**Product**
A corded, four-wheel-drive robotic cleaner for natural pools, which are kept clean by plants, not chlorine. It clears leaves, sand and algae from floor, walls and waterline.

**Customer and sale**
- Private pool owners. We sell online at a premium price.
- It travels by parcel and must survive that.
- Wear and blockages must not become returns: the owner renews the scrubbing surface and clears weed from the pump at the pool, with a screwdriver at most.

**Performance**
- Cleaned strip at least 210 mm wide, at 10 m/min or more
- Holds 5 litres of debris and keeps back everything over 0.5 mm
- Emptied by one person, without tools and without turning the robot over

**Handling**
- At most 470 x 530 x 310 mm (width, length, height) and 11 kg dry, without cable
- Lifted out wet by its own handle: 150 N
- Full debris load lifted by hand: 55 N

**Supply, given**
- Poolside control box: 30 V DC, 180 W, and 8 A for ten seconds
- Floating cable: 18 m long, 8 mm across, three cores (plus, minus, data)

**Environment and safety**
- IP68 at 4 m depth, water up to 30 °C, sun, grit and weed
- Runs of two hours
- An 8 mm finger probe must not reach the pump's moving parts from outside

**Volume and maker**
- 20,000 a year
- The maker is an injection moulder with hand assembly. Its tools take at most one side action on each of four sides, and it has no two-material presses.

**Design reasoning**

**What the brief asks of the structure**

The hard cases are climbing a wall, staying dry at 4 m (40 kPa), and being hauled out full of water at 150 N. Foam can trim the robot to an estimated 0.65 kg in the water. A wall then asks for 6.4 N of lift.

**1. Debris comes out at the top**

A tray in the belly gives the shortest water path, but the owner would have to turn over a robot that weighs 150 N wet. I use a canister that lifts out under a hinged lid. Water enters a 240 x 26 mm slot 12 mm above the floor, passes a flap into the canister, and leaves through six panels of 0.4 mm mesh. The tub round the canister is the suction chamber, so no hose is needed. The canister holds about 5.2 litres: 3.5 in the basket and 1.7 in the inlet shell.

**2. The jet leans 25 degrees**

The flow is large and the head low, so an 86 mm propeller suits better than a centrifugal wheel. Its 28 mm pitch at 2,800 rpm would move 26 m³/h without slip; I expect 16 to 19. Through about 42 cm² of open grille, 19 m³/h leaves at 1.26 m/s and pushes with 5.28 kg/s x 1.26 = 6.6 N.

- A jet square to the belly presses with all 6.6 N, but the tyres must then carry 6.4 N by friction, a coefficient of 0.97 on wet algae.
- Leaned 25 degrees from the direction of travel, it lifts with 6.0 N and presses with 2.8 N. The tyres need only 0.14.

At 16 m³/h the leaned jet gives 4.3 N up and 2.0 N onto the wall, and the tyres need about 1.05. Climbing with a loaded filter is this layout's weak spot.

**3. One dry block for three motors**

Three separate sealed motors would need three housings and wet wiring between them. One PBT-GF30 block holds the pump motor, both drives and the board. It has one gasket: 3.5 mm cord in a groove 2.7 deep, squeezed 23%. Each drive shaft has a double-lip seal and the pump shaft two seals in line. The block is leak-tested before it meets the chassis and is replaced whole.

The cover's 3 mm back spans 69 mm. At 40 kPa a simply supported strip sees 0.04 x 69² / 8 / 1.5 = 16 MPa, before its ribs help.

**4. Each side has one motor, and steering is by speed difference**

The track is 372 mm and the wheelbase 254; the wider the track, the less drive force a skidding turn takes. A 15 W motor at 3,100 rpm gives 46 N mm. Three 12:40 stages make 37:1, and a 20-tooth pinion in an 84-tooth ring inside the wheel adds 4.2:1. The robot runs at 3,100 / 37 / 4.2 x 0.628 m = 12.5 m/min.

At an estimated 55% efficiency a side has 46 x 37 x 4.2 x 0.55 = 3.9 N m; I rate it at 3.5. Allowing 0.4 N m for a brush, geared up 3.78 times, takes 1.5 N m, and half the climbing weight 0.3.

With the last reduction in the wheel, the sealed shaft carries 6 / 4.2 = 1.4 N m at peak, not 6. The cross shaft's hexagon, 5.7 across flats, then sees about 39 MPa on its inscribed circle.

**5. Open gears link the wheels, not a belt**

A belt needs tension, and grit under its teeth makes it jump. Acetal gears of module 2, thinned by 0.2 mm a tooth, let fine sand through. A 47-tooth idler joins two equal 26-tooth gears, so front and rear wheels turn alike.

The front ring also drives the brush through 18, 28 and 20 teeth. Its tips run at 1.8 times the travel speed and sweep dirt back to the intake. In reverse they sweep it away, so the robot cleans best brush first.

**6. Wear parts open at the pool**

The brush surface is a TPE mat, wrapped round its core and hooked into a groove, so the owner changes it in place. A bonded brush would mean pulling gears. Two screws free the outlet grille. Tyres are separate TPE mouldings, stretched over ten driving ribs, because the maker can't mould two materials together.

**7. The lifting load goes through the nose**

The handle is an opening 180 x 41 mm at its throat, in the front cover. Two screws in front and two in side ears hold that cover. If the ears carry all 150 N, the bearing stress is 75 / (3.5 x 2.2) = 9.7 MPa. The canister's handle puts 27.5 N on each 3 mm pin.

**Making**

- Covers, chassis, lid and wheels: moulded ASA, for the sun. The chassis uses all four side actions.
- Canister: ABS, so that cap and shell can be welded. The mesh is die-cut and moulded into the basket.
- Block, gearboxes: PBT-GF30, for stiffness. Propeller: PP-GF30.
- Outer gears, latch, canister button, hinge arms, cable clamp: acetal.
- Gearbox gears: sintered steel; the compound gears are hardened because their pinions bear most.
- Shafts and axles: 316 stainless, ground for bushes and seals. Gear pins are cold-headed.
- Floats: moulded bead foam.
- Bought: motors, seals, plastic bushes, stainless screws, pins, plug, socket and swivel.

**Cable**

The 8 mm lead comes from a swivel, enters at the handle opening and passes a slot in the tub's front wall. A toothed clamp takes the pull before the sealed plug. Drive and pump leads have different connectors, so a drive lead can't go into the pump's or the supply's socket.

**Assembly and service**

1. Build both gearboxes; they are identical left and right.
2. Fit drives and pump motor in the block, close it, add the seals and leak-test.
3. Fit duct, flaps, axles and brushes to the chassis; lower in the block, plug in and clamp the lead.
4. Push in the cross shafts, then add outer gears and floats.
5. Fit rear cover, propeller and grille.
6. Hang the lid; fit front cover, side covers and guards.
7. Screw on the wheels, snap in the hub caps and drop in the canister.

**Check against the brief**

- Size: met, about 422 x 475 x 273 mm over hub caps, brush, grille and lid, against 470 x 530 x 310.
- Mass: to be weighed; the budget is 10 kg.
- Strip: met for loose dirt by the intake, 240 mm wide against 210. Missed for algae: the brushes' tips span 249 mm, but leave 29 mm in the middle to suction alone. A scrubbing strip under the brush support must cover them.
- Speed: met, 12.5 m/min at the motors' rated speed. With 3 V lost in the cable, their back-EMF falls from at least 15 / 0.8 = 18.8 V to 15.8, which leaves 10.5 against the 10 asked.
- Walls and waterline: missed at 16 m³/h, where the tyres need 1.05; above that, to be tested. A clean filter should climb; a loaded one may slip. About 0.2 litres more foam must bring the weight in the water to 4.6 N, so that the tyres need (4.6 - 4.3) / 2.0 = 0.15; they then grip the floor less: backing against the jet needs 6.0 / (4.6 + 2.8) = 0.81, so the board must slow the pump for it. At 19 m³/h the jet then outlifts the weight by 6.0 - 4.6 = 1.4 N, so for the way back the board must slow the pump to about 2,400 rpm, where it lifts with 6.0 x (2,400 / 2,800)² = 4.4 N. It may do so only while the pump's current shows a clean filter; a loaded one has no lift to spare. At the waterline the nose loses buoyancy as it emerges; the lift this takes has to be worked out.
- 5 litres: missed; met only as gross volume. A canister packed that full crowds its own inlet flap. Basket and lid must grow taller; how much has to be worked out, within the 310 - 273 = 37 mm left.
- 0.5 mm debris: missed. The mesh meets it, but about a tenth of the pump's flow enters by plain seams, behind the filter; to be tested. Seams that can open beyond 0.5 mm need a sealing strip, and the lid's seven air vents, 3 x 4 mm each, need flaps that air lifts and suction shuts; wet mesh would hold the air in. Which seams open that far has to be measured, and the flaps need a trial: 10 mm of trapped air pushes on a vent with only 0.001 N.
- Emptying: met. Latch, lid, canister and catch work by hand from above.
- Owner service: met for the pump, whose grille comes off with two screws. Changing the mat in place by hand is to be tested.
- Handle loads: not shown. 9.7 MPa is bearing stress only; bending in ears, screws and the canister's 4 mm lugs has to be worked out, then proof-loaded.
- Supply: met at the motors' ratings, 0.8 + 0.8 + 3.8 = 5.4 A, or 162 W. At their current limits, 1.1 + 1.1 + 5 = 7.2 A, or 216 W, met for ten seconds at most. After that the board, whose own 5 V and 0.5 A take another 0.1 A, holds the pump to 3.5 A: 1.1 + 1.1 + 3.5 + 0.1 = 5.8 A, or 174 W. The limits' error must stay under 3%.
- IP68 at 4 m: to be tested on every block.
- Grit: not shown. The 316 shafts are softer than the 45 HRC that seals ask for, and need a hard surface under the lips.
- Two-hour run: to be tested. The motors lose 24 + 18 = 42 W in a plastic block without a heat spreader; the board stops them at 70 °C. In 30 °C water that allows the block 40 / 42 = 0.95 K/W; its value has to be worked out, and a spreader added if it is higher.
- Finger probe: met, with the canister out too; the widest grille gap is 6.5 mm. A plain flow guide would leave the propeller's inlet side open once the canister is out, so three rings on five spokes are moulded into its mouth, again with gaps of 6.5 mm. No switch cuts the power, so the owner must still unplug first, and a warning on the grille has to say so. The rings leave about 45 cm² open, against the grille's 42; the flow they cost has to be measured before the foam is sized.
- Parcel: to be tested. The grille stands 18 mm behind the tyres, so the carton's rear pad must bear on the tyres and have a recess 25 mm deep for the grille.
- Volume: not shown; the hand assembly's time has to be worked out for 20,000 a year.
- Cost: not costed.

**Open points**

Not yet in the model below:
- Holding up its release: extra foam, taller basket and lid, seam strips, flaps on the vents, scrubbing strip, hard seal seats, pump slowing, warning on the grille.

design.py (build123d, millimetres) builds the pieces and their assembly, and ends with product, the parts list, where each made piece names the folder of its shop programs. Its other words: bodies: what moves as one, the first standing still; joins: how the copies of a body hold; joints: a tree, each at 0 in the pose drawn; after: joints that move first; holds_by: the pair that keeps a setting, or hand, or load; stops: copies that meet at the end of a range; couples: gears, screws, belts and cables; rolls: how it runs on the floor; springs: their two ends; cables: drawn only; order: each copy with the way it comes from, and how far; show: about six seconds of the product at work; comes_out: pulls right out; along: threaded on before the wire is fixed; limbs: a latch, tab or flap that bends as part of its piece; yearly: how many are made in a year; spec: the ratings, loads, sizes and flows of such a product; drives: what moves each axis. Part 1 of 4:

FILE: design.py
import functools
import math

from build123d import *


# Corded four-wheel-drive pool cleaner. x is across, the brushes are at -y, the lid's hinge and the water jet at +y.
WALL = 3  # covers
DRAFT = 0.7  # degrees, on stiff mouldings; short gear teeth, seats and soft blades go without
LEAD_IN = 0.4  # at the mouths of seats
TIGHT = 0.07  # a steel pin's hole in plastic is so much smaller
SEAM = 0.5  # gap between covers
CORNER_R = 1.5  # inside, where two walls meet; outside, one wall more
ROOT_R = 0.8  # at the roots of ribs and bosses, and between thin walls
GATE_ROOM = 0.7  # relief that faces the vestige of a neighbour's gate

# Running gear
TYRE_R = 100
AXLE_Y = 127  # front axle at -, rear axle at +
TYRE_X = 164  # inner edge of wheel and tyre
TYRE_W = 44
BRUSH_AT = (-182, 46)  # y, z
BRUSH_R = 46.9  # as moulded; with mat and tyres stretched on, the soft blades' tips bend 1.4 as they pass the floor
BRUSH_X = 8  # inner end of a brush half
BRUSH_L = 121

# The hull, from which front cover and side covers are cut. Each row is a plan at one height:
# z, y of the nose in the middle and at NOSE_X, two corner points (x, y), half widths at the STATIONS, y of the tail
NOSE_X = 120
STATIONS = (-60, 0, 60, 120, 172)
HULL = [
    (10, -213, -208, (158, -209), (160, -190), (157, 159, 165, 166, 163), 199),
    (55, -219, -211, (157, -211), (160, -189), (157, 159, 167, 169, 166), 199),
    (100, -225, -214, (151, -208), (159, -183), (157, 160, 172, 174, 170), 199),
    (135, -227, -214, (144, -202), (157, -173), (156, 161, 177, 178, 171), 199),
    (162, -218, -205, (141, -191), (153, -162), (153, 160, 182, 180, 172), 199),
    (185, -197, -183, (140, -170), (150, -144), (150, 157, 184, 180, 172), 199),
    (205, -166, -153, (139, -143), (147, -120), (147, 152, 177, 175, 169), 199),
    (225, -128, -117, (136, -108), (144, -88), (143, 146, 166, 165, 161), 192),
    (250, -72, -64, (128, -57), (136, -42), (136, 137, 149, 146, 141), 172),
]
DECK = [(-240, 180), (-150, 202), (-114, 210), (-52, 225), (8, 234), (82, 239), (172, 242), (215, 243)]  # y, z where the lid lies, at DECK_X
DECK_X = 140
DECK_CROWN = 0.8  # degrees
FLANK_X = 154  # flat of the side covers behind the wheels
ARCH = [(260, 204), (100, 205, 90), (60, 193, 40), (22, 143), (-20, 108), (-50, 92), (-62, 150), (-100, 186), (-260, 186), (-260, -10), (260, -10)]  # y, z: edge of that flat
SILL = [(-240, 30), (-50, 27), (62, 32), (240, 32)]  # y, z: lower edge of the side covers
BRUSH_ARCH = [(141, 0), (137, 85), (127, 145)]  # x, z: opening in the nose
BRUSH_ARCH_R = 24
ARCH_BEAD = (3, 0.5)  # width and height of the lip round that opening
NOSE_SEAM = 90  # z where the lip ends and a seam runs out to the wheel
FLANK_PANEL = [(-27, 47), (30, 57), (38, 75), (36, 141), (25, 134), (-18, 104), (-27, 98)]  # y, z: raised between the wheels, over the sill
COVER_SEAM = [(104, -240), (120, -208), (144, -132), (144, -113)]  # x, y: between front cover and side cover; its last leg, to the well's edge, leans 5 degrees for the mould
COVER_LAND = [(-150, 194), (-143, 198), (-132, 199.2), (-114, 206.3), (-114, 190), (-150, 190)]  # y, z: under that seam the front cover's wall ends in a land, not a feather edge
WELL_EDGE = [(132.5, -112), (132.5, -40), (130, 10), (125, 82), (117, 140), (106, 176), (106, 240)]  # x, y: inner edge of the side covers
GILLS = [((-34, 107), (14, 145)), ((-35, 115), (9, 150)), ((-36, 123), (4, 155))]  # y, z: three strokes on each flank
PAD = [(104, -164), (133, -160), (121, -195), (97, -201)]  # x, y: shallow panels beside the handle
RELIEF = 0.8  # depth of strokes and panels
GRIP_TOP = [(0, -211, 500), (58, -208, 150), (92, -199, 12), (101, -141, 9), (0, -139, 0)]  # x, y, corner radius: mouth of the handle opening
GRIP_LOW = [(0, -201, 500), (55, -198, 150), (86, -190, 8), (90, -160, 6), (0, -160, 0)]  # its throat
GRIP_Z = (160, 210)
GRIP_SEAM = (-170, 176)  # y, z: corner of the seam in its walls
SCOOP = (92, -139.5, 197)  # half width, rear edge and floor of the shelf for the fingers behind it
RIM_Y = -114.5  # inner face of the rim in front of the well
RIM_Z = 218
RIM_T = 2.5
RIM_FOOT = 204  # its lower edge, under which the latch hooks
NOTCH = (35.5, 212)  # half width and floor of the latch's notch in that rim
BAY = (-126.3, 213.5)  # y and top of the low wall in which the rim runs on round that notch, under the latch
BAY_NICKS = (21, 27)  # x
COVER_TAB = (80, 184)  # x, z of the two screws that hold the front cover
COVER_EAR = (-129, 179)  # y, z of the two screws that carry the robot when it hangs by that cover's handle
EAR_X = (139, 141.2)  # the ear's faces at the screw
AIR_HOLES = ((128, -129), (131, 166))  # x, y: they let trapped air out from under the deck

# Lid, drawn shut. Each row is a section: y, half width of the raised middle, z of its crown, of its edge, of its foot, and z at LID_X
LID_X = 165
LID = [
    (-162, 70, 217, 212, 210, 197),
    (-130, 75, 237, 231, 227, 208),
    (-98, 79, 251, 245, 239, 218),
    (-56, 82, 263, 258, 250, 229),
    (-5, 85, 270, 266, 257, 237),
    (60, 87, 273, 270, 260, 243),
    (125, 88, 273, 270, 261, 245),
    (185, 88, 272, 268, 260, 245),
]
LID_STEP = 10  # width of the slope between raised middle and shoulder
LID_PLAN = [(0, -153, 900), (50, -151, 300), (100, -143, 300), (146, -131, 6), (143, -60, 900), (139, 8, 30), (157, 72, 30), (139, 174, 6), (0, 174, 0)]  # x, y, corner radius
LID_TAIL = [(150, 277), (176, 248)]  # y, z: bevel at the rear
LID_GAP = 0.2  # over the deck
LID_RIB = [(0, -125, 900), (138.5, -123, 3), (135.5, -55, 300), (132, 8, 300), (128, 180, 3)]  # x, y, corner radius: sealing rib round the well, which runs into the rear wall
LID_RIB_T = 1.4  # at the foot of the lid's ribs
WINDOW = [(0, -52), (84, -50), (116, -66), (116, 70), (0, 73)]  # x, y
WINDOW_T = 1.8
WINDOW_LEDGE = 4
WINDOW_PLAY = 0.15
WINDOW_BARB = 0.8  # under the ledge
WINDOW_GATE = 5  # its width, in the middle of the rear edge
HINGE_AT = (181, 196)  # y, z
LID_OPEN = 90  # degrees
WINDOW_CLIPS = (-40, 5, 50)  # y, on both sides
VENTS = (88, 9, 7)  # first y, pitch and number of the grooves behind the window
VENT_X = 62
VENT_HOLE = 4  # each groove is open at the crown for this length, so that the lid traps no air
HOLD_DOWN = (30, -80, -64)  # x, y, y of the two ribs that keep the canister on its duct while the lid is latched
SKIRT_RIB_X = 97
ARM_FLAP = [(171, 242.3), (180.9, 242.3), (196.7, 217.8), (198.4, 218.2), (198.4, 219.8), (182.3, 244.8), (171, 244.8)]  # y, z: on the shut lid it covers an arm's slot
ARM_FLAP_W = 20
ARM_X = 84
ARM_W = 16
ARM_SCREWS = (112, 127)  # y
ARM_FLOOR = [(104, 236), (134, 236), (150, 199), (176, 189), (188, 189)]  # y, z: underside of a hinge arm
ARM_BACK = [(188, 203), (161.3, 207.8), (143, 247), (104, 247)]  # y, z: edge of its cheeks
ROD_D = 8
ROD_X = 150.7  # its ends, shut in by the side covers
ROD_CHAMFER = 0.6
FLOAT = (106, 32, 22)  # bead foam under the lid
FLOAT_Y = 121
FLOAT_PANELS = ((-49, -27), (-23, 23), (27, 49))  # x: shallow panels in its belly
HOLDER_Z = 258  # the holder's floor
HOLDER_SCREW = (65, 114, 255)  # x, y, z of the lid's boss
LATCH_Z = (214, 217)  # its plate
LATCH_SCREW = (10, -135)  # x, y
LATCH_LEG = RIM_Y + 0.7  # y of the hook's leg
LATCH_TRAVEL = 4
LATCH_SPRING = (-141, -125)  # y of its ends

# Chassis tub
TUB_X = 135  # outer faces
TUB_Y = (-121, 191)
TUB_WALL = 4  # at the floor; the walls thin upward with the core's draft
TUB_DRAFT = 0.55
FLOOR = (25, 28)
# Its walls reach up to the covers, and the slots for arms, latch and lead are covered: nine tenths of the pump's flow come through the filter
TUB_SIDE = [(191, 25), (191, 219), (187, 225), (178, 235.2), (172, 238.6), (120, 237.1), (82, 235.6), (45, 233.6), (8, 230.6), (-20, 227.2), (-52, 221.6), (-124, 204.1), (-140, 192), (-175, 158), (-190, 120), (-198, 60), (-198, 32), (-190, 25)]  # y, z
FRONT_WALL_Z = 207.1  # in the middle; it falls outward with the deck
REAR_WALL_TOP = [(189.2, 219), (191, 219), (191, 220), (189.2, 222.8)]  # y, z: under the rear cover
ARM_WELL = [(190, 183.5), (198.6, 183.6), (198.6, 207.8), (190, 220)]  # y, z: closes the room between rear wall and rear cover round each hinge arm
AXLE_D = 12
GROUND = 0.05  # axles and shafts are ground so far under their bushes' size
AXLE_BOSS = 20
PIN_D = 6  # fixed pins of the outer gears
PIN_FOOT = 133.5  # x of their inner ends
SEAT_X = 141  # end of their bosses
PIN_BOSS = 13
LINK_REACH = 8  # the bosses of link and brush pinion reach so much further, into the gear
SHAFT_BUSH = 25  # the cross shaft's bearing, which reaches into the drive pinion
SHAFT_BOSS_X = 156
PIN_KNURL = (1, 7)  # from the tip of a gear pin, which is drawn plain
GUARD_R = 92
GUARD_SCREW = (32, 110)  # radius, and angle from the guard's middle line
SIDE_SCREWS = ((92, 138), (168, 134), (160, 62))  # y, z, behind the rear wheel
SUPPORT_SCREWS = (72, 135)  # z
REAR_SCREWS = ((72, 96), (64, 186))  # x, z
TRIM_FLOAT = [(-112, 135), (-100, 135), (-100, 104), (-54, 104), (-44, 128), (-24, 147), (28, 147), (40, 126), (152, 126), (152, 75), (104, 75), (104, 38), (186, 38), (186, 184), (170, 184), (170, 245), (-112, 245)]
TRIM_PEG = 12  # diameter and length
TRIM_PEGS = ((25, 182), (135, 182))
GUIDE_Y = -74  # the canister's lugs run here
GUIDE_W = 18
GUIDE_TOP = 200
INTAKE = (240, 26)
INTAKE_Y = -72
INTAKE_Z = (12, 62)
INLET = (199, 24)  # bore where the duct meets the canister
SPIGOT = (1.5, 2.2, 0.2)  # wall, height and play of the duct's lip, which enters the canister's floor
DUCT_SCREWS = [(x, INTAKE_Y + y) for x in (-80, 80) for y in (-26, 26)]
DRAIN = (62, -15, 50, 24)  # x, y and size of the two drain ports
DRAIN_PEGS = [(x, 19) for x in (-18, 18)]
PEG = (5.8, 1.7)  # diameter and height: a washer on it squeezes the flap, and no further
PEG_HOLE = 6
DRAIN_FLAP = (60, -18, 26, 2, 4)  # width, y of its free and its fixed edge, thickness, corner radius
SPRUE_AT = (0, 60)  # x, y of the chassis' sprue pip
CLAMP_AT = (-104, 86)  # x, z of the cable's clamp
CABLE_SLOT = (21, 13.5, 35.5)  # in the front wall, for the lead's plug to pass: width, and its ends above the clamp's screws
CLAMP_SPAN = 11
CLAMP_L = 9  # below its screws
CLAMP_TEETH = (-6, 0, 6)
CLAMP_H = 6.4  # under its teeth, which bite into the lead's jacket
CRADLE = (16, 140, 156)  # x, y, y of the two ribs on which the pump motor's barrel lies
SADDLE_X = 126.5  # inner edge of the ribs that take the motor block's lower feet
CABLE_D = 8

# Thread-forming screws: diameter, pilot hole, clearance hole, boss
BIG = (3.5, 2.7, 3.9, 8)
SMALL = (2.9, 2.2, 3.2, 6.4)

# Outer gears. Module 2 and 1.5, with wide backlash for grit
RING_M = 2
RING_TEETH = 84
PINION_TEETH = 20
LINK_TEETH = 26
IDLER_TEETH = 47
BRUSH_M = 1.5
BRUSH_TEETH = (18, 28, 20)  # on the brush pinion, the idler and the brush, whose tips run at 1.8 times the speed over the floor
BACKLASH = 0.2  # off each tooth
SHIFT = 0.3  # profile shift of the 12-tooth pinions, taken back on their mates
GEAR_X = 141.5  # inner face of the gears behind the side cover
GEAR_W = 8
IDLER_HUB = 2  # proud of the link idler's teeth: it reaches into the hollow of the raised panel
PINION_X = 163.5  # inner face of the pinions in the wheels
DRIVE_ANGLE = 207  # round the rear axle, from +y toward +z
BRUSH_PINION_ANGLE = -80  # round the front axle
PINION_HOLE = 47

# Wheel and tyre
RIM_R = 90
FACE_Z = (40, 43)
RECESS = [(5, 23, 3), (-10, 50, 5), (-3, 70, 6), (24, 72, 60), (50, 58, 2), (12, 23, 2)]  # one of the five swept recesses
RECESS_DEPTH = 4
SCALLOP = [(-7, 20, 3), (-26, 62, 8), (-18, 75, 10), (19, 78.5, 80), (54.5, 59, 2), (12.5, 20, 2)]  # the shallow step round it
SCALLOP_DEPTH = 1.2
TYRE_KEYS = (10, 4, 1.5)  # count, width and height of the ribs that drive the tyre
TYRE_BEAD = (93.5, 39.2, 41)  # radius and faces of the lug at the end of each rib, behind which the tyre's outer lip hooks
TYRE_LUG_W = 24
TYRE_STRETCH = 0.3  # on the radius, on its rim
MAT_STRETCH = 0.8  # and on its core
CAP_D = 31
CAP_FLOOR = 36
CAP_LEG = 5  # width of the cap's two legs
CAP_BARB = (0.45, 1.7)  # how far it reaches behind its ledge, and its height
CAP_ANGLE = 22  # of the legs, between the wheel's ribs
CAP_WAY = 3  # width of the two grooves beside it
WHEEL_BUSH = 9  # length of each of the two bushes
TREAD_BLOCKS = 18
TREAD_DEPTH = 2
TREAD_NECK = 9  # from the middle: the gaps between the blocks are narrowest here
BLADES = 26  # places round the brush; the mat's seam takes one of them
MAT_SEAM = -90  # degrees: the seam lies underneath
BLADE_ROOT = 1.6
BLADE_TIP = 0.9
CORE_D = 50
DOVETAIL = [(19.5, 3.6), (25.6, 2.3)]  # radius and half width, at the flange, of the core's groove for the mat's two edges
MAT_SLIT = 1.2
SQUARE = 8  # drive of the brush

# Motor block. Its own frame: z along the pump's axis, y downward
PUMP_AT = (186, 138)  # y, z
PUMP_TILT = 25
BLOCK = (121.5, 34.5)  # half sizes inside, at the mouth
BLOCK_Z = (-168, -151, -86)  # back of the cover, mouth, shoulder
BLOCK_SCREWS = [(x, y) for x in (-108, -54, 0, 54, 108) for y in (-44.6, 44.6)]
BLOCK_FEET = ((-22, -100), (22, -112))  # y, z of the screws from the chassis; the lower foot lies in a saddle
GROOVE = (2, 4.2, 2.7)  # land, width and depth for the gasket
CORD = 3.5
PUMP_MOTOR = (63, 95)
PUMP_FACE = -44
PUMP_SCREW = 23
SHAFT_D = 8
FLAT = 3  # from the axis of the pump's shaft
DRIVE_FLAT = 2.2  # and of a cross shaft
SEAL = (22, 7)  # rotary shaft seal 8 x 22 x 7, on the pump's shaft
INNER_SEAL = (18, 5)  # a second one behind it
DRIVE_SEAL = (22, 5)  # double-lip seal 12 x 22 x 5, on each output shaft
SEAL_X = 130.3
MOTOR_CRADLE_X = 50
SOCKET_AT = (-105, -10)  # x, y of the supply's socket in the cover
SOCKET_D = 13  # its thread, M13 x 1
PLUG_L = 52  # from the cover
BOARD = (120, 52, 1.6)
BOARD_Z = -158
BOARD_HOLES = [(x, y) for x in (-55, 55) for y in (-21, 21)]
PROP_R = 43
PROP_Z = (-19, 4)
PROP_PITCH = 28  # left-handed, so that its drag tightens its screw; it stays within the motor's rating, and draws 16 to 19 m3/h through the intake
GUIDE_BORE = 89
GUIDE_Z = (-22, 40)
GRILLE_SCREW = 52
GRILLE_RINGS = (4, 7.8, 5)
PROP_RINGS = (20.8, 8.1, 3)  # first radius, pitch and number of the rings before the propeller; the first surrounds the seals' boss
REAR_PANEL = [(199, 72), (202, 72), (202, 209), (180.7, 242), (169, 242), (169, 239.5), (178.8, 239.5), (199, 208)]  # y, z, with a ledge under the lid

# Gearbox. Three greased stages of sintered steel on two axes, 37 to 1; the compound gears, whose pinions bear most, are hardened
BOX_M = 0.8
BOX_TEETH = (12, 40)
BOX_X = 92  # the motor's face
BOX_H = 22.6
BOX_WALL = 2.5
BOX_PIN = 4
BOX_TIGHT = 0.04  # glass-filled plastic bears less interference
BOX_LEVELS = (3, 9, 15.3)  # first compound gear, second compound gear, output gear
BOX_NOSE = 20  # holds the output's bush, and is pressed into the bore behind the seal
BOX_PEG = 9  # lies between two ribs of the housing, which take the torque
OUTPUT_D = 12
HEX = (6, 5.7, 8)  # across the flats of the output shaft's socket and of the cross shaft, which floats in it, and their length
DRIVE_MOTOR = (38, 55)
MOTOR_SCREW = 12.5

# Canister, drawn seated
LIFT = 64
CAN_WALL = 2.5
BASKET = [(-45, 118, 62, 222), (138, 109, 163, 209)]  # front and rear: y, half width, bottom, top
KNEE = (22, 124)  # y, z: its floor climbs over the motor block
HINGE_LUG_X = 107
BASKET_RIBS = (-56, 0, 56)
MESH_T = 0.4
SHELL_Y = -97
SHELL_PIP_Z = 100
SHELL_RIBS = (-108, -56, 56, 108)
CAP = [(-91, 219.5), (-45, 232)]  # y, z of its top
CAP_X = 115
BUTTON_Y = -68
BUTTON_D = 42
BUTTON_Z = (225.5, 237)
BUTTON_TONGUE = (11, -96.6, 224)  # half width, front edge and underside
BUTTON_PIVOT = (-93, 227.5)
BUTTON_TURN = 3  # degrees
BUTTON_SLIT = 0.6
BUTTON_BARB = 2.3
CAN_LIP = (1.1, 2, 72)  # thickness, reach and lower end of the basket's lip, which enters the shell
SILL_LIP = (1.8, 4, 113)  # thickness, reach and half length of the lip that laps the shell's floor
SILL_RIB = (-42, 57)  # front and underside of the rib that keeps the basket's floor straight between the hinge lugs
BRIDGE = (-41, -31.5, 229)  # y, y and underside of the bar that the button hooks behind
BEAM = (112, 230)  # half length and top of the rib that carries a full canister from the handle's lugs to the sides
HANDLE_AT = (-33, 227)  # y, z
HANDLE = (70, 66)  # half width, height
HANDLE_T = 3.5
HANDLE_STOP = (4.2, 6)  # ahead of its axis and above it: the edge that stops the raised handle
HANDLE_UP = 22  # degrees
SHELL_HINGE = (-45, 55.5)  # y, z
FLAP_STUDS = [(x, -90.5) for x in (-80, 0, 80)]
STUD_D = 3.4
FLAP_ROOT = -87  # y where the flap bends
SWIVEL_AT = (-246, 40, 15)

# Places that follow from these
RING_GAP = RING_M * (RING_TEETH - PINION_TEETH) / 2
FRONT_AT, REAR_AT = (-AXLE_Y, TYRE_R), (AXLE_Y, TYRE_R)
DRIVE_AT = (AXLE_Y + RING_GAP * math.cos(math.radians(DRIVE_ANGLE)), TYRE_R + RING_GAP * math.sin(math.radians(DRIVE_ANGLE)))
LINK_AT = (-DRIVE_AT[0], DRIVE_AT[1])
IDLER_AT = (0, DRIVE_AT[1] + math.sqrt((RING_M * (LINK_TEETH + IDLER_TEETH) / 2) ** 2 - DRIVE_AT[0] ** 2))
BOX_GAP = BOX_M * sum(BOX_TEETH) / 2


def slope(degrees=DRAFT):
    return math.tan(math.radians(degrees))


def polar(centre, radius, degrees):
    return (centre[0] + radius * math.cos(math.radians(degrees)), centre[1] + radius * math.sin(math.radians(degrees)))


def height_at(line, y):
    """The second coordinate of a polyline where its first is y."""
    (a, p), (b, q) = next(pair for pair in zip(line, line[1:]) if pair[1][0] >= y)
    return p + (q - p) * (y - a) / (b - a)


def both_sides(half):
    """A symmetric outline from its half at +x; points on the middle line stand once."""
    return [*half, *[(-p[0], *p[1:]) for p in reversed(half) if p[0]]]


def oblong(x0, x1, y0, y1):
    return [(x0, y0), (x1, y0), (x1, y1), (x0, y1)]


def grown(points, by):
    """A polygon with every side moved outward; a corner's radius, its third figure, goes with it."""
    ring = [Vector(p[0], p[1]) for p in points]
    turn = math.copysign(1, sum(a.cross(b).Z for a, b in zip(ring, ring[1:] + ring[:1])))
    out = []
    for p, before, here, after in zip(points, ring[-1:] + ring, ring, ring[1:] + ring[:1]):
        a, b = (here - before).normalized(), (after - here).normalized()
        moved = here + Vector(a.Y + b.Y, -a.X - b.X) * (turn * by / (1 + a.dot(b)))
        out.append((moved.X, moved.Y, *[max(r + by * turn * math.copysign(1, a.cross(b).Z), 0.3) for r in p[2:] if r]))
    return out


def outline(points, radius=0):
    """A closed wire through (x, y) or (x, y, corner radius)."""
    ring, corners = [Vector(p[0], p[1]) for p in points], []
    for p, before, here, after in zip(points, ring[-1:] + ring, ring, ring[1:] + ring[:1]):
        r, a, b = p[2] if len(p) > 2 else radius, (before - here).normalized(), (after - here).normalized()
        half = math.acos(max(a.dot(b), -1)) / 2
        if r and half < 1.56:
            r = min(r, 0.47 * min((before - here).length, (after - here).length) * math.tan(half))
            corners.append((here + a * (r / math.tan(half)), here + (a + b).normalized() * (r / math.sin(half) - r), here + b * (r / math.tan(half))))
        else:
            corners.append((here,))
    edges = []
    for corner, following in zip(corners, corners[1:] + corners[:1]):
        edges += [Edge.make_three_point_arc(*corner)] if len(corner) > 1 else []
        edges.append(Edge.make_line(corner[-1], following[0]))
    return Wire(edges)


def rounded(points, radius):
    return [(p[0], p[1], p[2] if len(p) > 2 else radius) for p in points]


def prism(points, start, end, draft=0, plane=Plane.XY):
    """The outline drawn from start to end along the plane's normal, leaning inward by draft (outward, if negative)."""
    foot = plane * outline(points).moved(Pos(0, 0, start))
    if not draft:
        return Solid.extrude(Face(foot), plane.z_dir * (end - start))
    return Solid.make_loft([foot, plane * outline(grown(points, -abs(end - start) * slope(draft))).moved(Pos(0, 0, end))], ruled=True)


def post(at, d, start, end, draft=0, plane=Plane.XY):
    """A round boss or hole of diameter d at start, which narrows by draft toward end."""
    high = abs(end - start)
    base = Plane(plane.from_local_coords((at[0], at[1], start)), x_dir=plane.x_dir, z_dir=plane.z_dir * math.copysign(1, end - start))
    return Solid.make_cone(d / 2, d / 2 - high * slope(draft), high, base) if draft else Solid.make_cylinder(d / 2, high, base)


def seat(at, d, floor, mouth, plane=Plane.XY):
    """A bore with a lead-in at its mouth."""
    return post(at, d, floor, mouth, 0, plane).fuse(post(at, d + 2 * LEAD_IN, mouth, mouth + math.copysign(2 * LEAD_IN, floor - mouth), 35, plane))


def slab(x0, x1, y0, y1, z0, z1):
    return Solid.make_box(abs(x1 - x0), abs(y1 - y0), abs(z1 - z0), Plane((min(x0, x1), min(y0, y1), min(z0, z1))))


def stroke(a, b, width):
    """The outline of a bar from a to b."""
    side = Vector(a[1] - b[1], b[0] - a[0]).normalized() * (width / 2)
    return [(p[0] + s * side.X, p[1] + s * side.Y) for p, s in ((a, 1), (b, 1), (b, -1), (a, -1))]


def turned(profile):
    """A profile of (radius, z), revolved about z."""
    return Solid.revolve(Face(Plane.XZ * outline(profile)), 360, Axis.Z)


def inside_corners(part):
    """The edges at which two faces meet in a sharp hollow."""
    meeting, corners = {}, ShapeList()
    for face in part.faces():
        for edge in face.edges():
            meeting.setdefault(edge, []).append(face)
    for edge, faces in meeting.items():
        a, b = faces[0].normal_at(edge @ 0.5), faces[-1].normal_at(edge @ 0.5)
        if a.get_angle(b) > 20 and faces[0].distance_to(edge @ 0.5 + (b - a * a.dot(b)).normalized() * 0.02) < 0.01:
            corners.append(edge)
    return corners


def round_end(body, end, radius):
    """The body with the rim of its lowest (0) or highest (-1) face rounded."""
    return body.fillet(radius, body.faces().sort_by(Axis.Z)[end].edges())


SIDE = Plane.YZ  # outlines in y, z, drawn along +x
FRONT = Plane.XZ  # outlines in x, z, drawn along -y
LID_POSE = Pos(0, *HINGE_AT) * Rot(-LID_OPEN, 0, 0) * Pos(0, -HINGE_AT[0], -HINGE_AT[1])
LIFTED = Pos(0, 0, LIFT)
PUMP = Pos(0, *PUMP_AT) * Rot(PUMP_TILT - 90, 0, 0)  # the motor block's frame
MOTOR_AT = polar(DRIVE_AT, BOX_GAP, PUMP_TILT)
OUTPUT = tuple((PUMP.inverse() * Pos(0, *DRIVE_AT)).position)[1:]  # y, z of the cross shafts in the block
BRUSH_PINION_AT = polar(FRONT_AT, RING_GAP, BRUSH_PINION_ANGLE)
GUARD_ANGLE = (BRUSH_PINION_ANGLE + 180 - DRIVE_ANGLE) / 2
GUARD_SCREWS = [polar(FRONT_AT, GUARD_SCREW[0], GUARD_ANGLE + s * GUARD_SCREW[1]) for s in (1, -1)]
ARM_REST = -(PUMP.inverse() * LID_POSE * Pos(0, *ARM_BACK[1])).position.Y  # floor of the arms' slots in the rear cover, from the pump's axis
FEET_AT = [tuple((PUMP * Pos(0, y, z)).position)[1:] for y, z in BLOCK_FEET]


def bearing(a, b):
    return math.degrees(math.atan2(b[1] - a[1], b[0] - a[0]))


def between(a, to_a, b, to_b):
    """The point at these distances from a and b, to the left of the line from a to b."""
    d = math.dist(a, b)
    return polar(a, to_a, bearing(a, b) + math.degrees(math.acos((to_a**2 + d**2 - to_b**2) / (2 * to_a * d))))


BRUSH_IDLER_AT = between(BRUSH_AT, BRUSH_M * sum(BRUSH_TEETH[1:]) / 2, BRUSH_PINION_AT, BRUSH_M * sum(BRUSH_TEETH[:2]) / 2)


def tub_inside(z):
    """How far the tub's inner faces lie from its outer ones at that height."""
    return TUB_WALL - (z - FLOOR[1]) * slope(TUB_DRAFT)


def cheek_inside(y):
    return TUB_X - TUB_WALL + (TUB_Y[0] - y) * slope(TUB_DRAFT)


def teeth(module, count, shift=0, backlash=BACKLASH):
    """The outline of a 20 degree involute gear, with a tooth on +x."""
    pitch, pressure = module * count / 2, math.radians(20)
    base, tip, root = pitch * math.cos(pressure), pitch + module * (1 + shift), pitch - module * (1.25 - shift)
    involute = lambda a: math.tan(a) - a
    half = lambda r: math.degrees((math.pi / 2 + 2 * shift * math.tan(pressure)) / count - backlash / (2 * pitch) + involute(pressure) - involute(math.acos(min(base / r, 1))))
    foot = base if base > root + 0.2 * module else root
    edges = []
    for k in range(count):
        at = lambda r, side, k=k: polar((0, 0), r, 360 * k / count + side * half(r))
        flank = (foot, (foot + tip) / 2, tip)
        edges += [Edge.make_line(at(root, -1), at(foot, -1))] if foot > root else []
        edges += [Edge.make_three_point_arc(*[at(r, -1) for r in flank]), Edge.make_line(at(tip, -1), at(tip, 1)), Edge.make_three_point_arc(*[at(r, 1) for r in flank[::-1]])]
        edges += [Edge.make_line(at(foot, 1), at(root, 1))] if foot > root else []
        edges.append(Edge.make_line(at(root, 1), at(root, -1, k + 1)))
    return Face(Wire(edges))


def flatted(d, flat, start, end, draft=0):
    """A shaft or bore with one flat toward +x; its sizes hold at the end, and it widens toward the start."""
    return post((0, 0), d, end, start, -draft) & prism(oblong(-d, flat, -d, d), end, start, -draft)


def skin(rows):
    """A smooth face lofted through rows, each the control polygon of a curve."""
    spans = len(rows[0]) - 3
    curves = [Edge.make_bspline(row, [0] * 3 + list(range(spans + 1)) + [spans] * 3, 3) for row in rows]
    return Face.make_surface_from_array_of_points([[Vector(c.geom_adaptor().Value(k / 3)) for k in range(3 * spans + 1)] for c in curves], tol=0.05, min_deg=3)


@functools.cache
def hull(inset=0):
    """The body's skin, or what lies so far under it."""
    net = []
    for z, nose, cheek, corner, shoulder, widths, tail in HULL:
        half = [(0, nose), (NOSE_X / 2, nose + 1), (NOSE_X, cheek), corner, shoulder, ((shoulder[0] + widths[0]) / 2, (shoulder[1] + max(STATIONS[0], shoulder[1] + 20)) / 2)]
        half += [(x, max(min(y, tail - 18), shoulder[1] + 20)) for x, y in zip(widths, STATIONS)] + [(widths[-1] - 7, tail - 2), (NOSE_X + 5, tail), (NOSE_X / 2, tail + 2), (0, tail + 2)]
        net.append([Vector(x, y, z) for x, y in both_sides(half[::-1]) + half[-1:]])
    plans = []
    for k, row in enumerate(net):
        below, above, points = net[max(k - 1, 0)], net[min(k + 1, len(net) - 1)], []
        for i, p in enumerate(row):
            along = row[i + 1] - row[i - 1] if 0 < i < len(row) - 1 else Vector(1, 0, 0)
            out = Vector(-along.Y, along.X).normalized()
            lean = (above[i] - below[i]).dot(out) / (above[i].Z - below[i].Z)
            points.append(p - out * inset * math.hypot(1, lean))
        plans.append(points)
    face = skin(plans)
    return Solid(Shell([face, *[Face(Wire([edge])) for edge in face.edges().sort_by(SortBy.LENGTH)[-2:]]]))


@functools.cache
def over_deck(drop=0, side=1):
    """All that lies above the deck on that side; the deck falls outward, so that it leaves the side cover's mould."""
    edge = Edge.make_spline([(side * DECK_X, y, z - drop) for y, z in DECK])
    a, b, up = edge @ 0, edge @ 1, Vector(0, 0, 150)
    face = Face(Wire([edge, Edge.make_line(b, b + up), Edge.make_line(b + up, a + up), Edge.make_line(a + up, a)]))
    way = Vector(side, 0, -slope(DECK_CROWN))
    return Solid.extrude(face.moved(Pos(way * -DECK_X)), way * 220)


@functools.cache
def lid_top(inset=0):
    """All that lies under the lid's top face, or so far under it."""
    sections = []
    for k, (y, half, crown, edge, foot, rim) in enumerate(LID):
        before, after = LID[max(k - 1, 0)], LID[min(k + 1, len(LID) - 1)]
        drop = inset * math.hypot(1, (after[3] - before[3]) / (after[0] - before[0]))
        x, fall = half - inset / 4, (crown - edge) / half
        right = [(x / 2, crown - (crown - edge) / 5), (x - 6, edge + 12 * fall), (x, edge), (x + 3, edge - 1.5), (x + LID_STEP - 3, foot + 1.5), (x + LID_STEP, foot)]
        right += [(x + LID_STEP + 6, foot - 0.8), ((half + LID_STEP + LID_X) / 2, (foot + rim) / 2 + 5.5), (LID_X - 12, rim + 5), (LID_X, rim)]
        sections.append([Vector(p, y, z - drop) for p, z in [*[(-p, z) for p, z in right[::-1]], (0, crown), *right]])
    return Solid.extrude(skin(sections), Vector(0, 0, -130))


# Covers


def flank_cutter(inset=0, radius=0):
    """What the wheels' room takes from the hull on the right."""
    return prism(rounded(grown(ARCH, inset), radius), FLANK_X - inset, 200, -2, SIDE)


@functools.cache
def side_body(inset=0, radius=0):
    return hull(inset).cut(slab(-200, 95, -250, 250, 0, 260)).cut(over_deck(inset)).cut(flank_cutter(inset, radius))


def brush_opening(more=0):
    return prism(grown(both_sides([*BRUSH_ARCH[:-1], (*BRUSH_ARCH[-1], BRUSH_ARCH_R)]), more), 150, 250, -DRAFT, FRONT)


def arch_bead():
    width, high = ARCH_BEAD
    return (hull(-high) & brush_opening(width) & slab(-150, 150, -250, -195, NOSE_SEAM + SEAM, 160)).cut(hull(RELIEF))


def side_zone():
    """Where the right side cover lies: outboard of the well, the front cover and the brushes."""
    return prism([*COVER_SEAM, *WELL_EDGE, (210, 240), (210, -240)], 0, 270).cut(brush_opening())


@functools.cache
def make_right_side_cover():
    edge_x, edge_y = WELL_EDGE[0]
    with BuildPart() as cover:
        add(side_body() & side_zone())
        fillet(inside_corners(cover.part).filter_by(lambda e: (e @ 0.5).X > FLANK_X - WALL), ROOT_R)
        add([arch_bead() & side_zone(), prism(rounded(FLANK_PANEL, 3), FLANK_X, FLANK_X + 1, 45, SIDE)])
        add(slab(TUB_X, FLANK_X + 5, -230, -190, NOSE_SEAM - SEAM, NOSE_SEAM + SEAM).cut(hull(RELIEF)), mode=Mode.SUBTRACT)
        add([side_body(WALL, WALL), prism([*SILL, (240, -5), (-240, -5)], 90, 200, -DRAFT, SIDE)], mode=Mode.SUBTRACT)
        fillet(inside_corners(cover.part).filter_by(lambda e: e in cover.edges(Select.LAST) and (e @ 0.5).Y > edge_y), ROOT_R)
        add(prism(grown(rounded(FLANK_PANEL, 3), -1), FLANK_X - WALL - 0.2, FLANK_X - WALL + 1, 45, SIDE), mode=Mode.SUBTRACT)
        for a, b in GILLS:
            add(prism(stroke(a, b, 3), FLANK_X - 10, 170, 0, SIDE).cut(hull(RELIEF)), mode=Mode.SUBTRACT)
        # the rim of the well runs a little way along the side
        add(prism([(edge_y - 1, 209), (edge_y + 17, 213), (edge_y + 14, RIM_Z + 2), (edge_y - 1, RIM_Z)], edge_x, edge_x + RIM_T, 0, SIDE) & side_zone())
        with BuildSketch(SIDE.offset(SEAT_X)):  # ways for axles, pinions and screws
            with Locations(FRONT_AT, REAR_AT):
                Circle(AXLE_BOSS / 2 + 0.5)
            with Locations(DRIVE_AT, LINK_AT, BRUSH_PINION_AT):
                Circle(PINION_HOLE / 2)
            with Locations(*GUARD_SCREWS, *SIDE_SCREWS):
                Circle(BIG[2] / 2)
            with Locations(BRUSH_IDLER_AT):  # steadies the pin's outer end
                Circle(RUNNING_BORE / 2)
        extrude(amount=20, mode=Mode.SUBTRACT)
        add(post(AIR_HOLES[1], 3, 230, 250), mode=Mode.SUBTRACT)
    return cover.part


def make_left_side_cover():
    with BuildPart() as cover:
        add(make_right_side_cover())
        mirror(about=Plane.YZ, mode=Mode.REPLACE)
    return cover.part


def grip_funnel(wall=0):
    """The handle opening, with so much wall round it."""
    levels = ((GRIP_LOW, GRIP_Z[0] - 12, -0.6), (GRIP_LOW, GRIP_Z[0] + 12, 0), (GRIP_TOP, GRIP_Z[1] + 2, 0))
    return Solid.make_loft([outline(grown(both_sides(half), wall + more)).moved(Pos(0, 0, z)) for half, z, more in levels], ruled=True)


def scoop(wall=0):
    half, rear, floor = SCOOP
    return prism(grown(rounded(oblong(-half, half, GRIP_LOW[-1][1], rear), 4), 0.6 * wall), floor - wall, RIM_Z, -25)


@functools.cache
def front_body(inset=0):
    return (hull(inset) & slab(-170, 170, -250, -100, 100, 260)).cut(over_deck(inset)).cut(over_deck(inset, -1))


def front_zone():
    seam = [*COVER_SEAM[:-1], (COVER_SEAM[-1][0], RIM_Y + SEAM)]
    return prism(grown(both_sides(seam), -SEAM), 205, BRUSH_ARCH[-1][1] - 20, DRAFT).fuse(prism(grown(both_sides(seam), -SEAM), 205, 240)).clean().cut(brush_opening())


def make_front_cover():
    (tab_x, tab_z), (ear_y, ear_z) = COVER_TAB, COVER_EAR
    tab_y = lambda z: TUB_Y[0] + tub_inside(z)
    rim_x, bay_x, (bay_y, bay_z) = WELL_EDGE[0][0] + RIM_T, NOTCH[0] + RIM_T, BAY
    with BuildPart() as cover:
        add([front_body() & front_zone(), arch_bead() & front_zone()])
        add(front_body(WALL).cut(grip_funnel(WALL) & slab(-120, 120, -230, -120, GRIP_Z[0], 220)).cut(scoop(WALL)), mode=Mode.SUBTRACT)
        add([grip_funnel(), scoop()], mode=Mode.SUBTRACT)
        # rim in front of the well
        add(prism([(RIM_Y, RIM_FOOT + 5), (RIM_Y, RIM_Z), (RIM_Y - RIM_T + 0.2, RIM_Z), (RIM_Y - RIM_T, RIM_FOOT + 5)], -rim_x, rim_x, 0, SIDE))
        add(prism([(RIM_Y, RIM_FOOT), (RIM_Y, RIM_FOOT + 5), (RIM_Y - RIM_T, RIM_FOOT + 5), (RIM_Y - RIM_T + 0.1, RIM_FOOT)], -tab_x - 12, tab_x + 12, 0, SIDE))
        fillet(inside_corners(cover.part).filter_by(lambda e: (e @ 0.5).Z > GRIP_SEAM[1] - WALL), ROOT_R)
        add([prism(COVER_LAND, s * WELL_EDGE[0][0], s * FLANK_X, 0, SIDE) for s in (1, -1)], mode=Mode.SUBTRACT)
        add(grip_funnel(SEAM) & slab(-120, 120, GRIP_SEAM[0], -120, GRIP_SEAM[1], 220), mode=Mode.SUBTRACT)
        pads = [prism(rounded([(s * x, y) for x, y in PAD], 4), 150, 210) for s in (1, -1)]
        add([pad.cut(hull(RELIEF)) for pad in pads], mode=Mode.SUBTRACT)
        # the latch's notch in the rim, and the low wall round it
        add(prism(oblong(-NOTCH[0], NOTCH[0], RIM_Y - 3, RIM_Y + 1), NOTCH[1], RIM_Z + 1, -DRAFT), mode=Mode.SUBTRACT)
        add(prism(oblong(-bay_x, bay_x, bay_y, bay_y + RIM_T - 0.2), RIM_FOOT + 3.5, bay_z, DRAFT))
        for s in (1, -1):
            turn = [(bay_y + 1, RIM_FOOT + 3.5), (bay_y + 1, bay_z), (bay_y + RIM_T + 0.5, bay_z), (bay_y + 6, RIM_Z, 3), (RIM_Y - 1, RIM_Z), (RIM_Y - 1, RIM_FOOT + 5)]
            add(prism(turn, s * NOTCH[0], s * bay_x, 0, SIDE) & prism(oblong(s * NOTCH[0], s * bay_x, bay_y, RIM_Y), RIM_FOOT + 3, RIM_Z, DRAFT))
            add(slab(s * BAY_NICKS[0], s * BAY_NICKS[1], bay_y - 1, bay_y + RIM_T, bay_z - 1.2, bay_z), mode=Mode.SUBTRACT)
        for x in (-tab_x, tab_x):  # tabs down the chassis' front wall
            add(prism([(RIM_Y, tab_z - 7), (RIM_Y, RIM_FOOT + 5), (tab_y(RIM_FOOT + 5), RIM_FOOT + 5), (tab_y(tab_z - 7), tab_z - 7)], x - 9, x + 9, 0, SIDE))
            add(post((x, tab_z), BIG[2], 110, 125, 0, FRONT), mode=Mode.SUBTRACT)
        for s in (1, -1):
            ear = prism(rounded(oblong(s * EAR_X[0], s * EAR_X[1], ear_y - 8, ear_y + 8), 0.6), ear_z - 7, RIM_Z, -TUB_DRAFT)
            add(ear & front_body(WALL / 3))
            add(post(COVER_EAR, BIG[2], s * TUB_X, s * FLANK_X, 0, SIDE), mode=Mode.SUBTRACT)
        add([post((s * AIR_HOLES[0][0], AIR_HOLES[0][1]), 3, 195, 215) for s in (1, -1)], mode=Mode.SUBTRACT)
    return cover.part


def make_wheel_guard():
    """Keeps grit out of the front wheel's ring gear. Its middle line is +x."""
    spread = BRUSH_PINION_ANGLE - GUARD_ANGLE
    with BuildPart() as guard:
        with BuildSketch(Plane.XZ):
            Polygon((AXLE_BOSS / 2 + 0.5, 0), (37, 0), (66, 4.6), (GUARD_R, 6.5), (GUARD_R, 9), (66, 7.1), (37, 2.5), (AXLE_BOSS / 2 + 0.5, 2.5), align=None)
        revolve(axis=Axis.Z)
        with BuildSketch():
            with Locations(*[polar((0, 0), RING_GAP, s * spread) for s in (1, -1)]):
                Circle(PINION_HOLE / 2)
            with Locations(*[polar((0, 0), GUARD_SCREW[0], s * GUARD_SCREW[1]) for s in (1, -1)]):
                Circle(BIG[2] / 2)
        extrude(amount=10, mode=Mode.SUBTRACT)
    return guard.part


# Lid


def lid_skirt(inset=0):
    return prism(grown(both_sides(LID_PLAN), 1 - inset), 180, 290, 1.5)


def lid_tail(inset=0):
    (y0, z0), (y1, z1) = LID_TAIL
    return prism(grown([(y0, z0), (2 * y1 - y0, 2 * z1 - z0), (2 * y1 - y0, 300), (y0, 300)], inset), -170, 170, 0, SIDE)


@functools.cache
def lid_body(inset=0):
    return (lid_top(inset) & lid_skirt(inset)).cut(lid_tail(inset))


def under_deck(lift):
    return slab(-180, 180, -200, 200, 150, 260).cut(over_deck(-lift)).cut(over_deck(-lift, -1))


def lid_room():
    """The hollow under the lid, into which the sealing rib hangs."""
    outer, inner = (prism(grown(both_sides(LID_RIB), s * LID_RIB_T / 2), 200, 280, -s * TUB_DRAFT) for s in (1, -1))
    rib, skirt, tail = outer.cut(inner).cut(under_deck(0.5)), lid_skirt(WALL), lid_tail(WALL)
    with BuildPart() as room:
        add(lid_top(WALL))
        add(tail, mode=Mode.SUBTRACT)
        fillet(room.edges(Select.NEW).sort_by(Axis.Z)[-1], WALL)
        add(skirt, mode=Mode.INTERSECT)
        fillet(room.edges(Select.NEW), CORNER_R)
        add(rib, mode=Mode.SUBTRACT)
        fillet(room.edges(Select.NEW).filter_by(lambda e: e.length > WALL), ROOT_R)
    return room.part


def window_plan(more=0):
    return grown(rounded(both_sides(WINDOW), 5), more)


def window_clips():
    """x of the hook's outer face, and y."""
    return [(s * (WINDOW[2][0] - WINDOW_LEDGE), y) for s in (1, -1) for y in WINDOW_CLIPS]


def hanging_rib(a, b, foot, thick=LID_RIB_T):
    """A rib from a to b that hangs from the lid down to foot."""
    return prism(stroke(a, b, thick), foot, 280, -TUB_DRAFT)


def make_lid():
    holder_x, holder_y, holder_z = HOLDER_SCREW
    latch_x, latch_y = LATCH_SCREW
    hold_x, hold_front, hold_rear = HOLD_DOWN
    bosses = [((s * ARM_X, y), ARM_FLOOR[0][1] + WALL, BIG) for s in (1, -1) for y in ARM_SCREWS]
    bosses += [((s * holder_x, holder_y), holder_z, SMALL) for s in (1, -1)] + [((s * latch_x, latch_y), LATCH_Z[0] - 0.3, SMALL) for s in (1, -1)]
    room = lid_room()
    with BuildPart() as fittings:  # all else that hangs from the inside
        for x in (-90, -45, 45, 90):  # gussets behind the front rib
            add(hanging_rib((x, -124), (x, -70), 215).cut(prism([(-126, 210), (-126, 222), (-68, 263 - abs(x) / 6), (-68, 210)], x - 5, x + 5, 0, SIDE)))
        add([post(at, size[3] - 0.4, foot, 280, -TUB_DRAFT) for at, foot, size in bosses])
        for s in (1, -1):
            add(hanging_rib((s * hold_x, hold_front), (s * hold_x, hold_rear), CAP[0][1], 1.6).cut(under_cap(CAN_WALL + LID_GAP)))
            add(hanging_rib((s * SKIRT_RIB_X, -143), (s * SKIRT_RIB_X, -124), 214))
            add([hanging_rib((s * ARM_X, ARM_SCREWS[1]), (s * (ARM_X + 17), ARM_SCREWS[1]), 254), hanging_rib((s * holder_x, holder_y - 11), (s * holder_x, holder_y), 264)])
        add([hanging_rib((s * latch_x, latch_y - 10), (s * latch_x, latch_y + 10), LATCH_Z[1] + 0.3) for s in (1, -1)])
        add(hanging_rib((0, LATCH_SPRING[0] + 5), (0, LATCH_SPRING[1]), LATCH_Z[1] + 6.6))
    with BuildPart() as lid:
        add(lid_body().cut(under_deck(LID_GAP)))
        add(room.cut(fittings.part), mode=Mode.SUBTRACT)
        add([post(at, size[3] - 0.4, foot, foot + 6, -TUB_DRAFT) for at, foot, size in bosses[:4]])
        add([post(at, size[1] + 0.1, foot, 280, TUB_DRAFT) & lid_top(WALL - 0.3) for at, foot, size in bosses], mode=Mode.SUBTRACT)
        add(prism(window_plan(-WINDOW_LEDGE), 225, 290), mode=Mode.SUBTRACT)
        gate_room = prism(rounded(oblong(-WINDOW_GATE / 2 - 1, WINDOW_GATE / 2 + 1, WINDOW[-1][1] - 2, WINDOW[-1][1] + GATE_ROOM), 0.5), 225, 290)
        add(prism(window_plan(WINDOW_PLAY), 225, 290).fuse(gate_room).cut(lid_top(WINDOW_T + 0.05)), mode=Mode.SUBTRACT)
        first, pitch, count = VENTS
        crown = LID[-2][2]
        grooves = [slab(-VENT_X, VENT_X, first + k * pitch, first + k * pitch + 3, crown - 12, 290) for k in range(count)]
        add(Compound(grooves).cut(lid_top(1.2)), mode=Mode.SUBTRACT)
        add([groove & slab(-VENT_HOLE / 2, VENT_HOLE / 2, 0, 200, 200, 290) for groove in grooves], mode=Mode.SUBTRACT)
        # behind, a lip and two flaps close on the rear cover
        (_, ledge), *_, (_, top) = ARM_FLAP
        add(prism(oblong(-WELL_EDGE[-1][0] + 1, WELL_EDGE[-1][0] - 1, LID_PLAN[-1][1] - 3.5, LID_PLAN[-1][1] - 0.9), top, ledge, DRAFT))
        add([prism(ARM_FLAP, s * ARM_X - ARM_FLAP_W / 2, s * ARM_X + ARM_FLAP_W / 2, 0, SIDE) for s in (1, -1)])
        add(prism(oblong(-NOTCH[0] - RIM_T - 0.4, NOTCH[0] + RIM_T + 0.4, BAY[0] - 1, BAY[0] + 4), BAY[1] + 0.4, 200, -3), mode=Mode.SUBTRACT)
        # way for the latch, through skirt and rib
        add(prism(oblong(-20.5, 20.5, -160, -118), LATCH_Z[1] + 0.3, 195, -3).cut(*[post((s * latch_x, latch_y), 9, 190, 230) for s in (1, -1)]), mode=Mode.SUBTRACT)
    return lid.part

def make_window():
    with BuildPart() as window:
        add(lid_top() & prism(window_plan(), 225, 290))
        add(lid_top(WINDOW_T), mode=Mode.SUBTRACT)
        for x, y in window_clips():  # a hook with a slot over its barb
            s, foot = math.copysign(1, x), height_at([(r[0], (r[4] + r[5]) / 2 + 6) for r in LID], y) - 8
            sides = prism(oblong(x - 5, x + 5, y - 3.8, y + 3.8), foot, foot + 15, -1)
            add(prism([(x - s * 1.7, foot), (x - s * 0.5, foot), (x - s * 0.3, foot + 15), (x - s * 2.1, foot + 15)], -y - 5, -y + 5, 0, FRONT) & sides & lid_top(1))
            barb = prism([(x - s, foot), (x - s * 0.4, foot), (x + s * (WINDOW_BARB - 0.02), foot + 3.5), (x + s * (WINDOW_BARB + 0.1), foot + 15), (x - s, foot + 15)], -y - 5, -y + 5, 0, FRONT)
            add(barb & sides & lid_top(WALL + 0.1))
            add(slab(x - s * 0.45, x + s * (WINDOW_BARB + 0.3), y - 4.3, y + 4.3, foot, 290).cut(lid_top(WALL - 0.5)), mode=Mode.SUBTRACT)
    return window.part


def make_hinge_arm():
    """A channel, open toward the lid, in the lid's own place but on the middle line."""
    floor_z = ARM_FLOOR[0][1]
    inner = [(100, floor_z + WALL), *grown([*ARM_FLOOR, *ARM_BACK], -WALL)[1:4], (190, ARM_FLOOR[-1][1] + 2), (190, 260), (100, 260)]
    inner[3] = (inner[3][0], ARM_FLOOR[-1][1] + 2)
    with BuildPart() as arm:
        add(prism([*ARM_FLOOR[:-1], (*ARM_FLOOR[-1], 5), (*ARM_BACK[0], 5), *ARM_BACK[1:]], -ARM_W, ARM_W, 0, SIDE))
        add(prism(oblong(-ARM_W / 2, ARM_W / 2, 90, 200), 250, 180, DRAFT), mode=Mode.INTERSECT)
        add(prism(oblong(-ARM_W / 2 + 2.5, ARM_W / 2 - 2.5, 90, 200), 250, 180, DRAFT) & prism(inner, -ARM_W, ARM_W, 0, SIDE), mode=Mode.SUBTRACT)
        fillet(inside_corners(arm.part), ROOT_R)
        add(post(HINGE_AT, ROD_D + 0.25, -ARM_W, ARM_W, 0, SIDE), mode=Mode.SUBTRACT)
        add([post((0, y), BIG[2], floor_z - 1, floor_z + 5) for y in ARM_SCREWS], mode=Mode.SUBTRACT)
    return arm.part


def make_hinge_rod():
    with BuildPart() as rod:
        Cylinder(ROD_D / 2, 2 * ROD_X)
        chamfer(rod.edges().filter_by(GeomType.CIRCLE), ROD_CHAMFER)
    return rod.part


def make_float_holder():
    w, d, h = FLOAT
    x, y, z = HOLDER_SCREW
    room, mouth = rounded(oblong(-w / 2, w / 2, FLOAT_Y - d / 2, FLOAT_Y + d / 2), 3), HOLDER_Z - h + 1
    top = rounded(oblong(-w / 2, w / 2, FLOAT_Y - d / 2, FLOAT_Y + d / 2 - 0.6), 3)  # the rear wall leans in, the others out
    with BuildPart() as holder:
        add(Solid.make_loft([outline(grown(room, 2)).moved(Pos(0, 0, mouth)), outline(grown(top, 2.3)).moved(Pos(0, 0, HOLDER_Z + 2.2))], ruled=True))
        add(prism(rounded([(-w / 2 - 1, FLOAT_Y), (-w / 2 - 1, 90), (0, 86, 300), (w / 2 + 1, 90), (w / 2 + 1, FLOAT_Y)], 2), HOLDER_Z, HOLDER_Z + 2.2))
        add(prism(rounded(oblong(-w / 2 - 1, w / 2 + 1, FLOAT_Y, FLOAT_Y + d / 2 + 12), 2), mouth, mouth + 2.2))
        add(prism(rounded(oblong(-x - 5, x + 5, y - 5, y + 5), 2), z - 2.5, z))
        add(prism(room, mouth, HOLDER_Z, DRAFT), mode=Mode.SUBTRACT)
        with BuildSketch(Plane.XY.offset(mouth)):
            with Locations((-x, y), (x, y)):
                Circle(SMALL[2] / 2)
            with Locations((-32, FLOAT_Y + d / 2 + 7), (32, FLOAT_Y + d / 2 + 7)):
                Circle(1.6)
        extrude(amount=h, mode=Mode.SUBTRACT)
    return holder.part


def make_lid_float():
    w, d, h = FLOAT
    with BuildPart() as foam:
        add(prism(grown(rounded(oblong(-w / 2, w / 2, -d / 2, d / 2), 3), 0.5), h - 1, 0, DRAFT))
        with BuildSketch(SIDE):  # rounded belly
            with BuildLine():
                ThreePointArc((-d / 2, h - 1), (0, h + 6), (d / 2, h - 1))
                Line((d / 2, h - 1), (-d / 2, h - 1))
            make_face()
        belly = extrude(amount=w / 2, both=True, mode=Mode.PRIVATE)
        add(belly & prism(grown(rounded(oblong(-w / 2, w / 2, -d / 2, d / 2), 3), -0.5), h - 1, h + 8, 8))
        add([prism(rounded(oblong(a, b, -3, 12), 3), h - 1, h + 8).cut(belly.moved(Pos(0, 0, -RELIEF))) for a, b in FLOAT_PANELS], mode=Mode.SUBTRACT)
    return foam.part


def make_latch():
    """Pushed in at the lid's front edge, it lets go of the rim."""
    low, high = LATCH_Z
    x, y = LATCH_SCREW
    leg = LATCH_LEG
    with BuildPart() as latch:
        add(prism(rounded(oblong(-20, 20, -158, leg + 3), 1.4), low, high))
        add(prism(rounded(oblong(-20, 20, -158, -155), 1.4), low, low - 7, DRAFT))
        hook = [(leg, low), (leg + 3, low), (leg + 2.7, RIM_FOOT - 7), (leg + 0.3, RIM_FOOT - 7), (leg - 3.5, RIM_FOOT - 1.4), (leg - 3.5, RIM_FOOT - 0.4), (leg - 0.2, RIM_FOOT - 0.4)]
        add(prism(hook, -8, 8, 0, SIDE) & prism(oblong(-6.5, 6.5, leg - 9, leg + 9), low, RIM_FOOT - 8, DRAFT))
        add(prism(oblong(-7, 7, leg - 4, leg), high, low), mode=Mode.SUBTRACT)
        add(prism(oblong(-5, 5, LATCH_SPRING[0] - 2.5, LATCH_SPRING[0]), high, high + 5.5, DRAFT))  # spring seat and fences
        add([prism(oblong(s * 4.2 - 0.8, s * 4.2 + 0.8, LATCH_SPRING[0] - 1, LATCH_SPRING[1] - 6), high, high + 3) for s in (1, -1)])
        with BuildSketch(Plane.XY.offset(low)):
            with Locations((-x, y - LATCH_TRAVEL / 2), (x, y - LATCH_TRAVEL / 2)):
                SlotCenterToCenter(LATCH_TRAVEL - 0.2, SMALL[3], rotation=90)
        extrude(amount=high - low, mode=Mode.SUBTRACT)
    return latch.part


# Chassis and what is fixed to it


def side_bosses():
    """Bosses on the right wall: place, diameter, end, bore, and the bore's floor."""
    through = TUB_X - TUB_WALL - 1
    bosses = [(at, AXLE_BOSS, TYRE_X, AXLE_D, TUB_X) for at in (FRONT_AT, REAR_AT)]
    bosses += [(at, PIN_BOSS, SEAT_X + (LINK_REACH if at in (LINK_AT, BRUSH_PINION_AT) else 0), PIN_D - TIGHT, PIN_FOOT) for at in (LINK_AT, IDLER_AT, BRUSH_PINION_AT, BRUSH_IDLER_AT)]
    bosses += [(DRIVE_AT, 17, SHAFT_BOSS_X, SHAFT_D + 2, through), (BRUSH_AT, 21, SEAT_X - 1, AXLE_D + 2, through), (HINGE_AT, 14, SEAT_X, ROD_D + 0.15, through)]
    bosses += [(at, BIG[3], FLANK_X - WALL, BIG[1], TUB_X) for at in (*GUARD_SCREWS, *SIDE_SCREWS)]
    bosses += [(at, 9, TUB_X + 1.5, BIG[2], through) for at in FEET_AT] + [(COVER_EAR, BIG[3], EAR_X[0] - 0.1, BIG[1], through)]
    return bosses + [(at, TRIM_PEG + 0.8, TUB_X + TRIM_PEG, 8, TUB_X) for at in TRIM_PEGS]


def tub_room(more=0):
    inside = oblong(-TUB_X + TUB_WALL, TUB_X - TUB_WALL, TUB_Y[0] + TUB_WALL, TUB_Y[1] - TUB_WALL)
    return prism(grown(rounded(inside, 2), more), FLOOR[1] - more, 260, -TUB_DRAFT)


def brush_room(more=0):
    half = TUB_X - TUB_WALL + more
    return prism(oblong(-half, half, 0, 260), -TUB_Y[0] - more, 260, -TUB_DRAFT, FRONT)


def drain_pegs():
    return [(s * DRAIN[0] + x, DRAIN[1] + y) for s in (1, -1) for x, y in DRAIN_PEGS]


def front_screws():
    """x, z of the bosses on the front wall: for the front cover and the cable's clamp."""
    return [(s * COVER_TAB[0], COVER_TAB[1]) for s in (1, -1)] + [(CLAMP_AT[0] + s * CLAMP_SPAN, CLAMP_AT[1]) for s in (1, -1)]


def cable_slot(more=0):
    (x, z), (width, low, high) = CLAMP_AT, CABLE_SLOT
    return grown(rounded(oblong(x - width / 2, x + width / 2, z + low, z + high), 4), more)
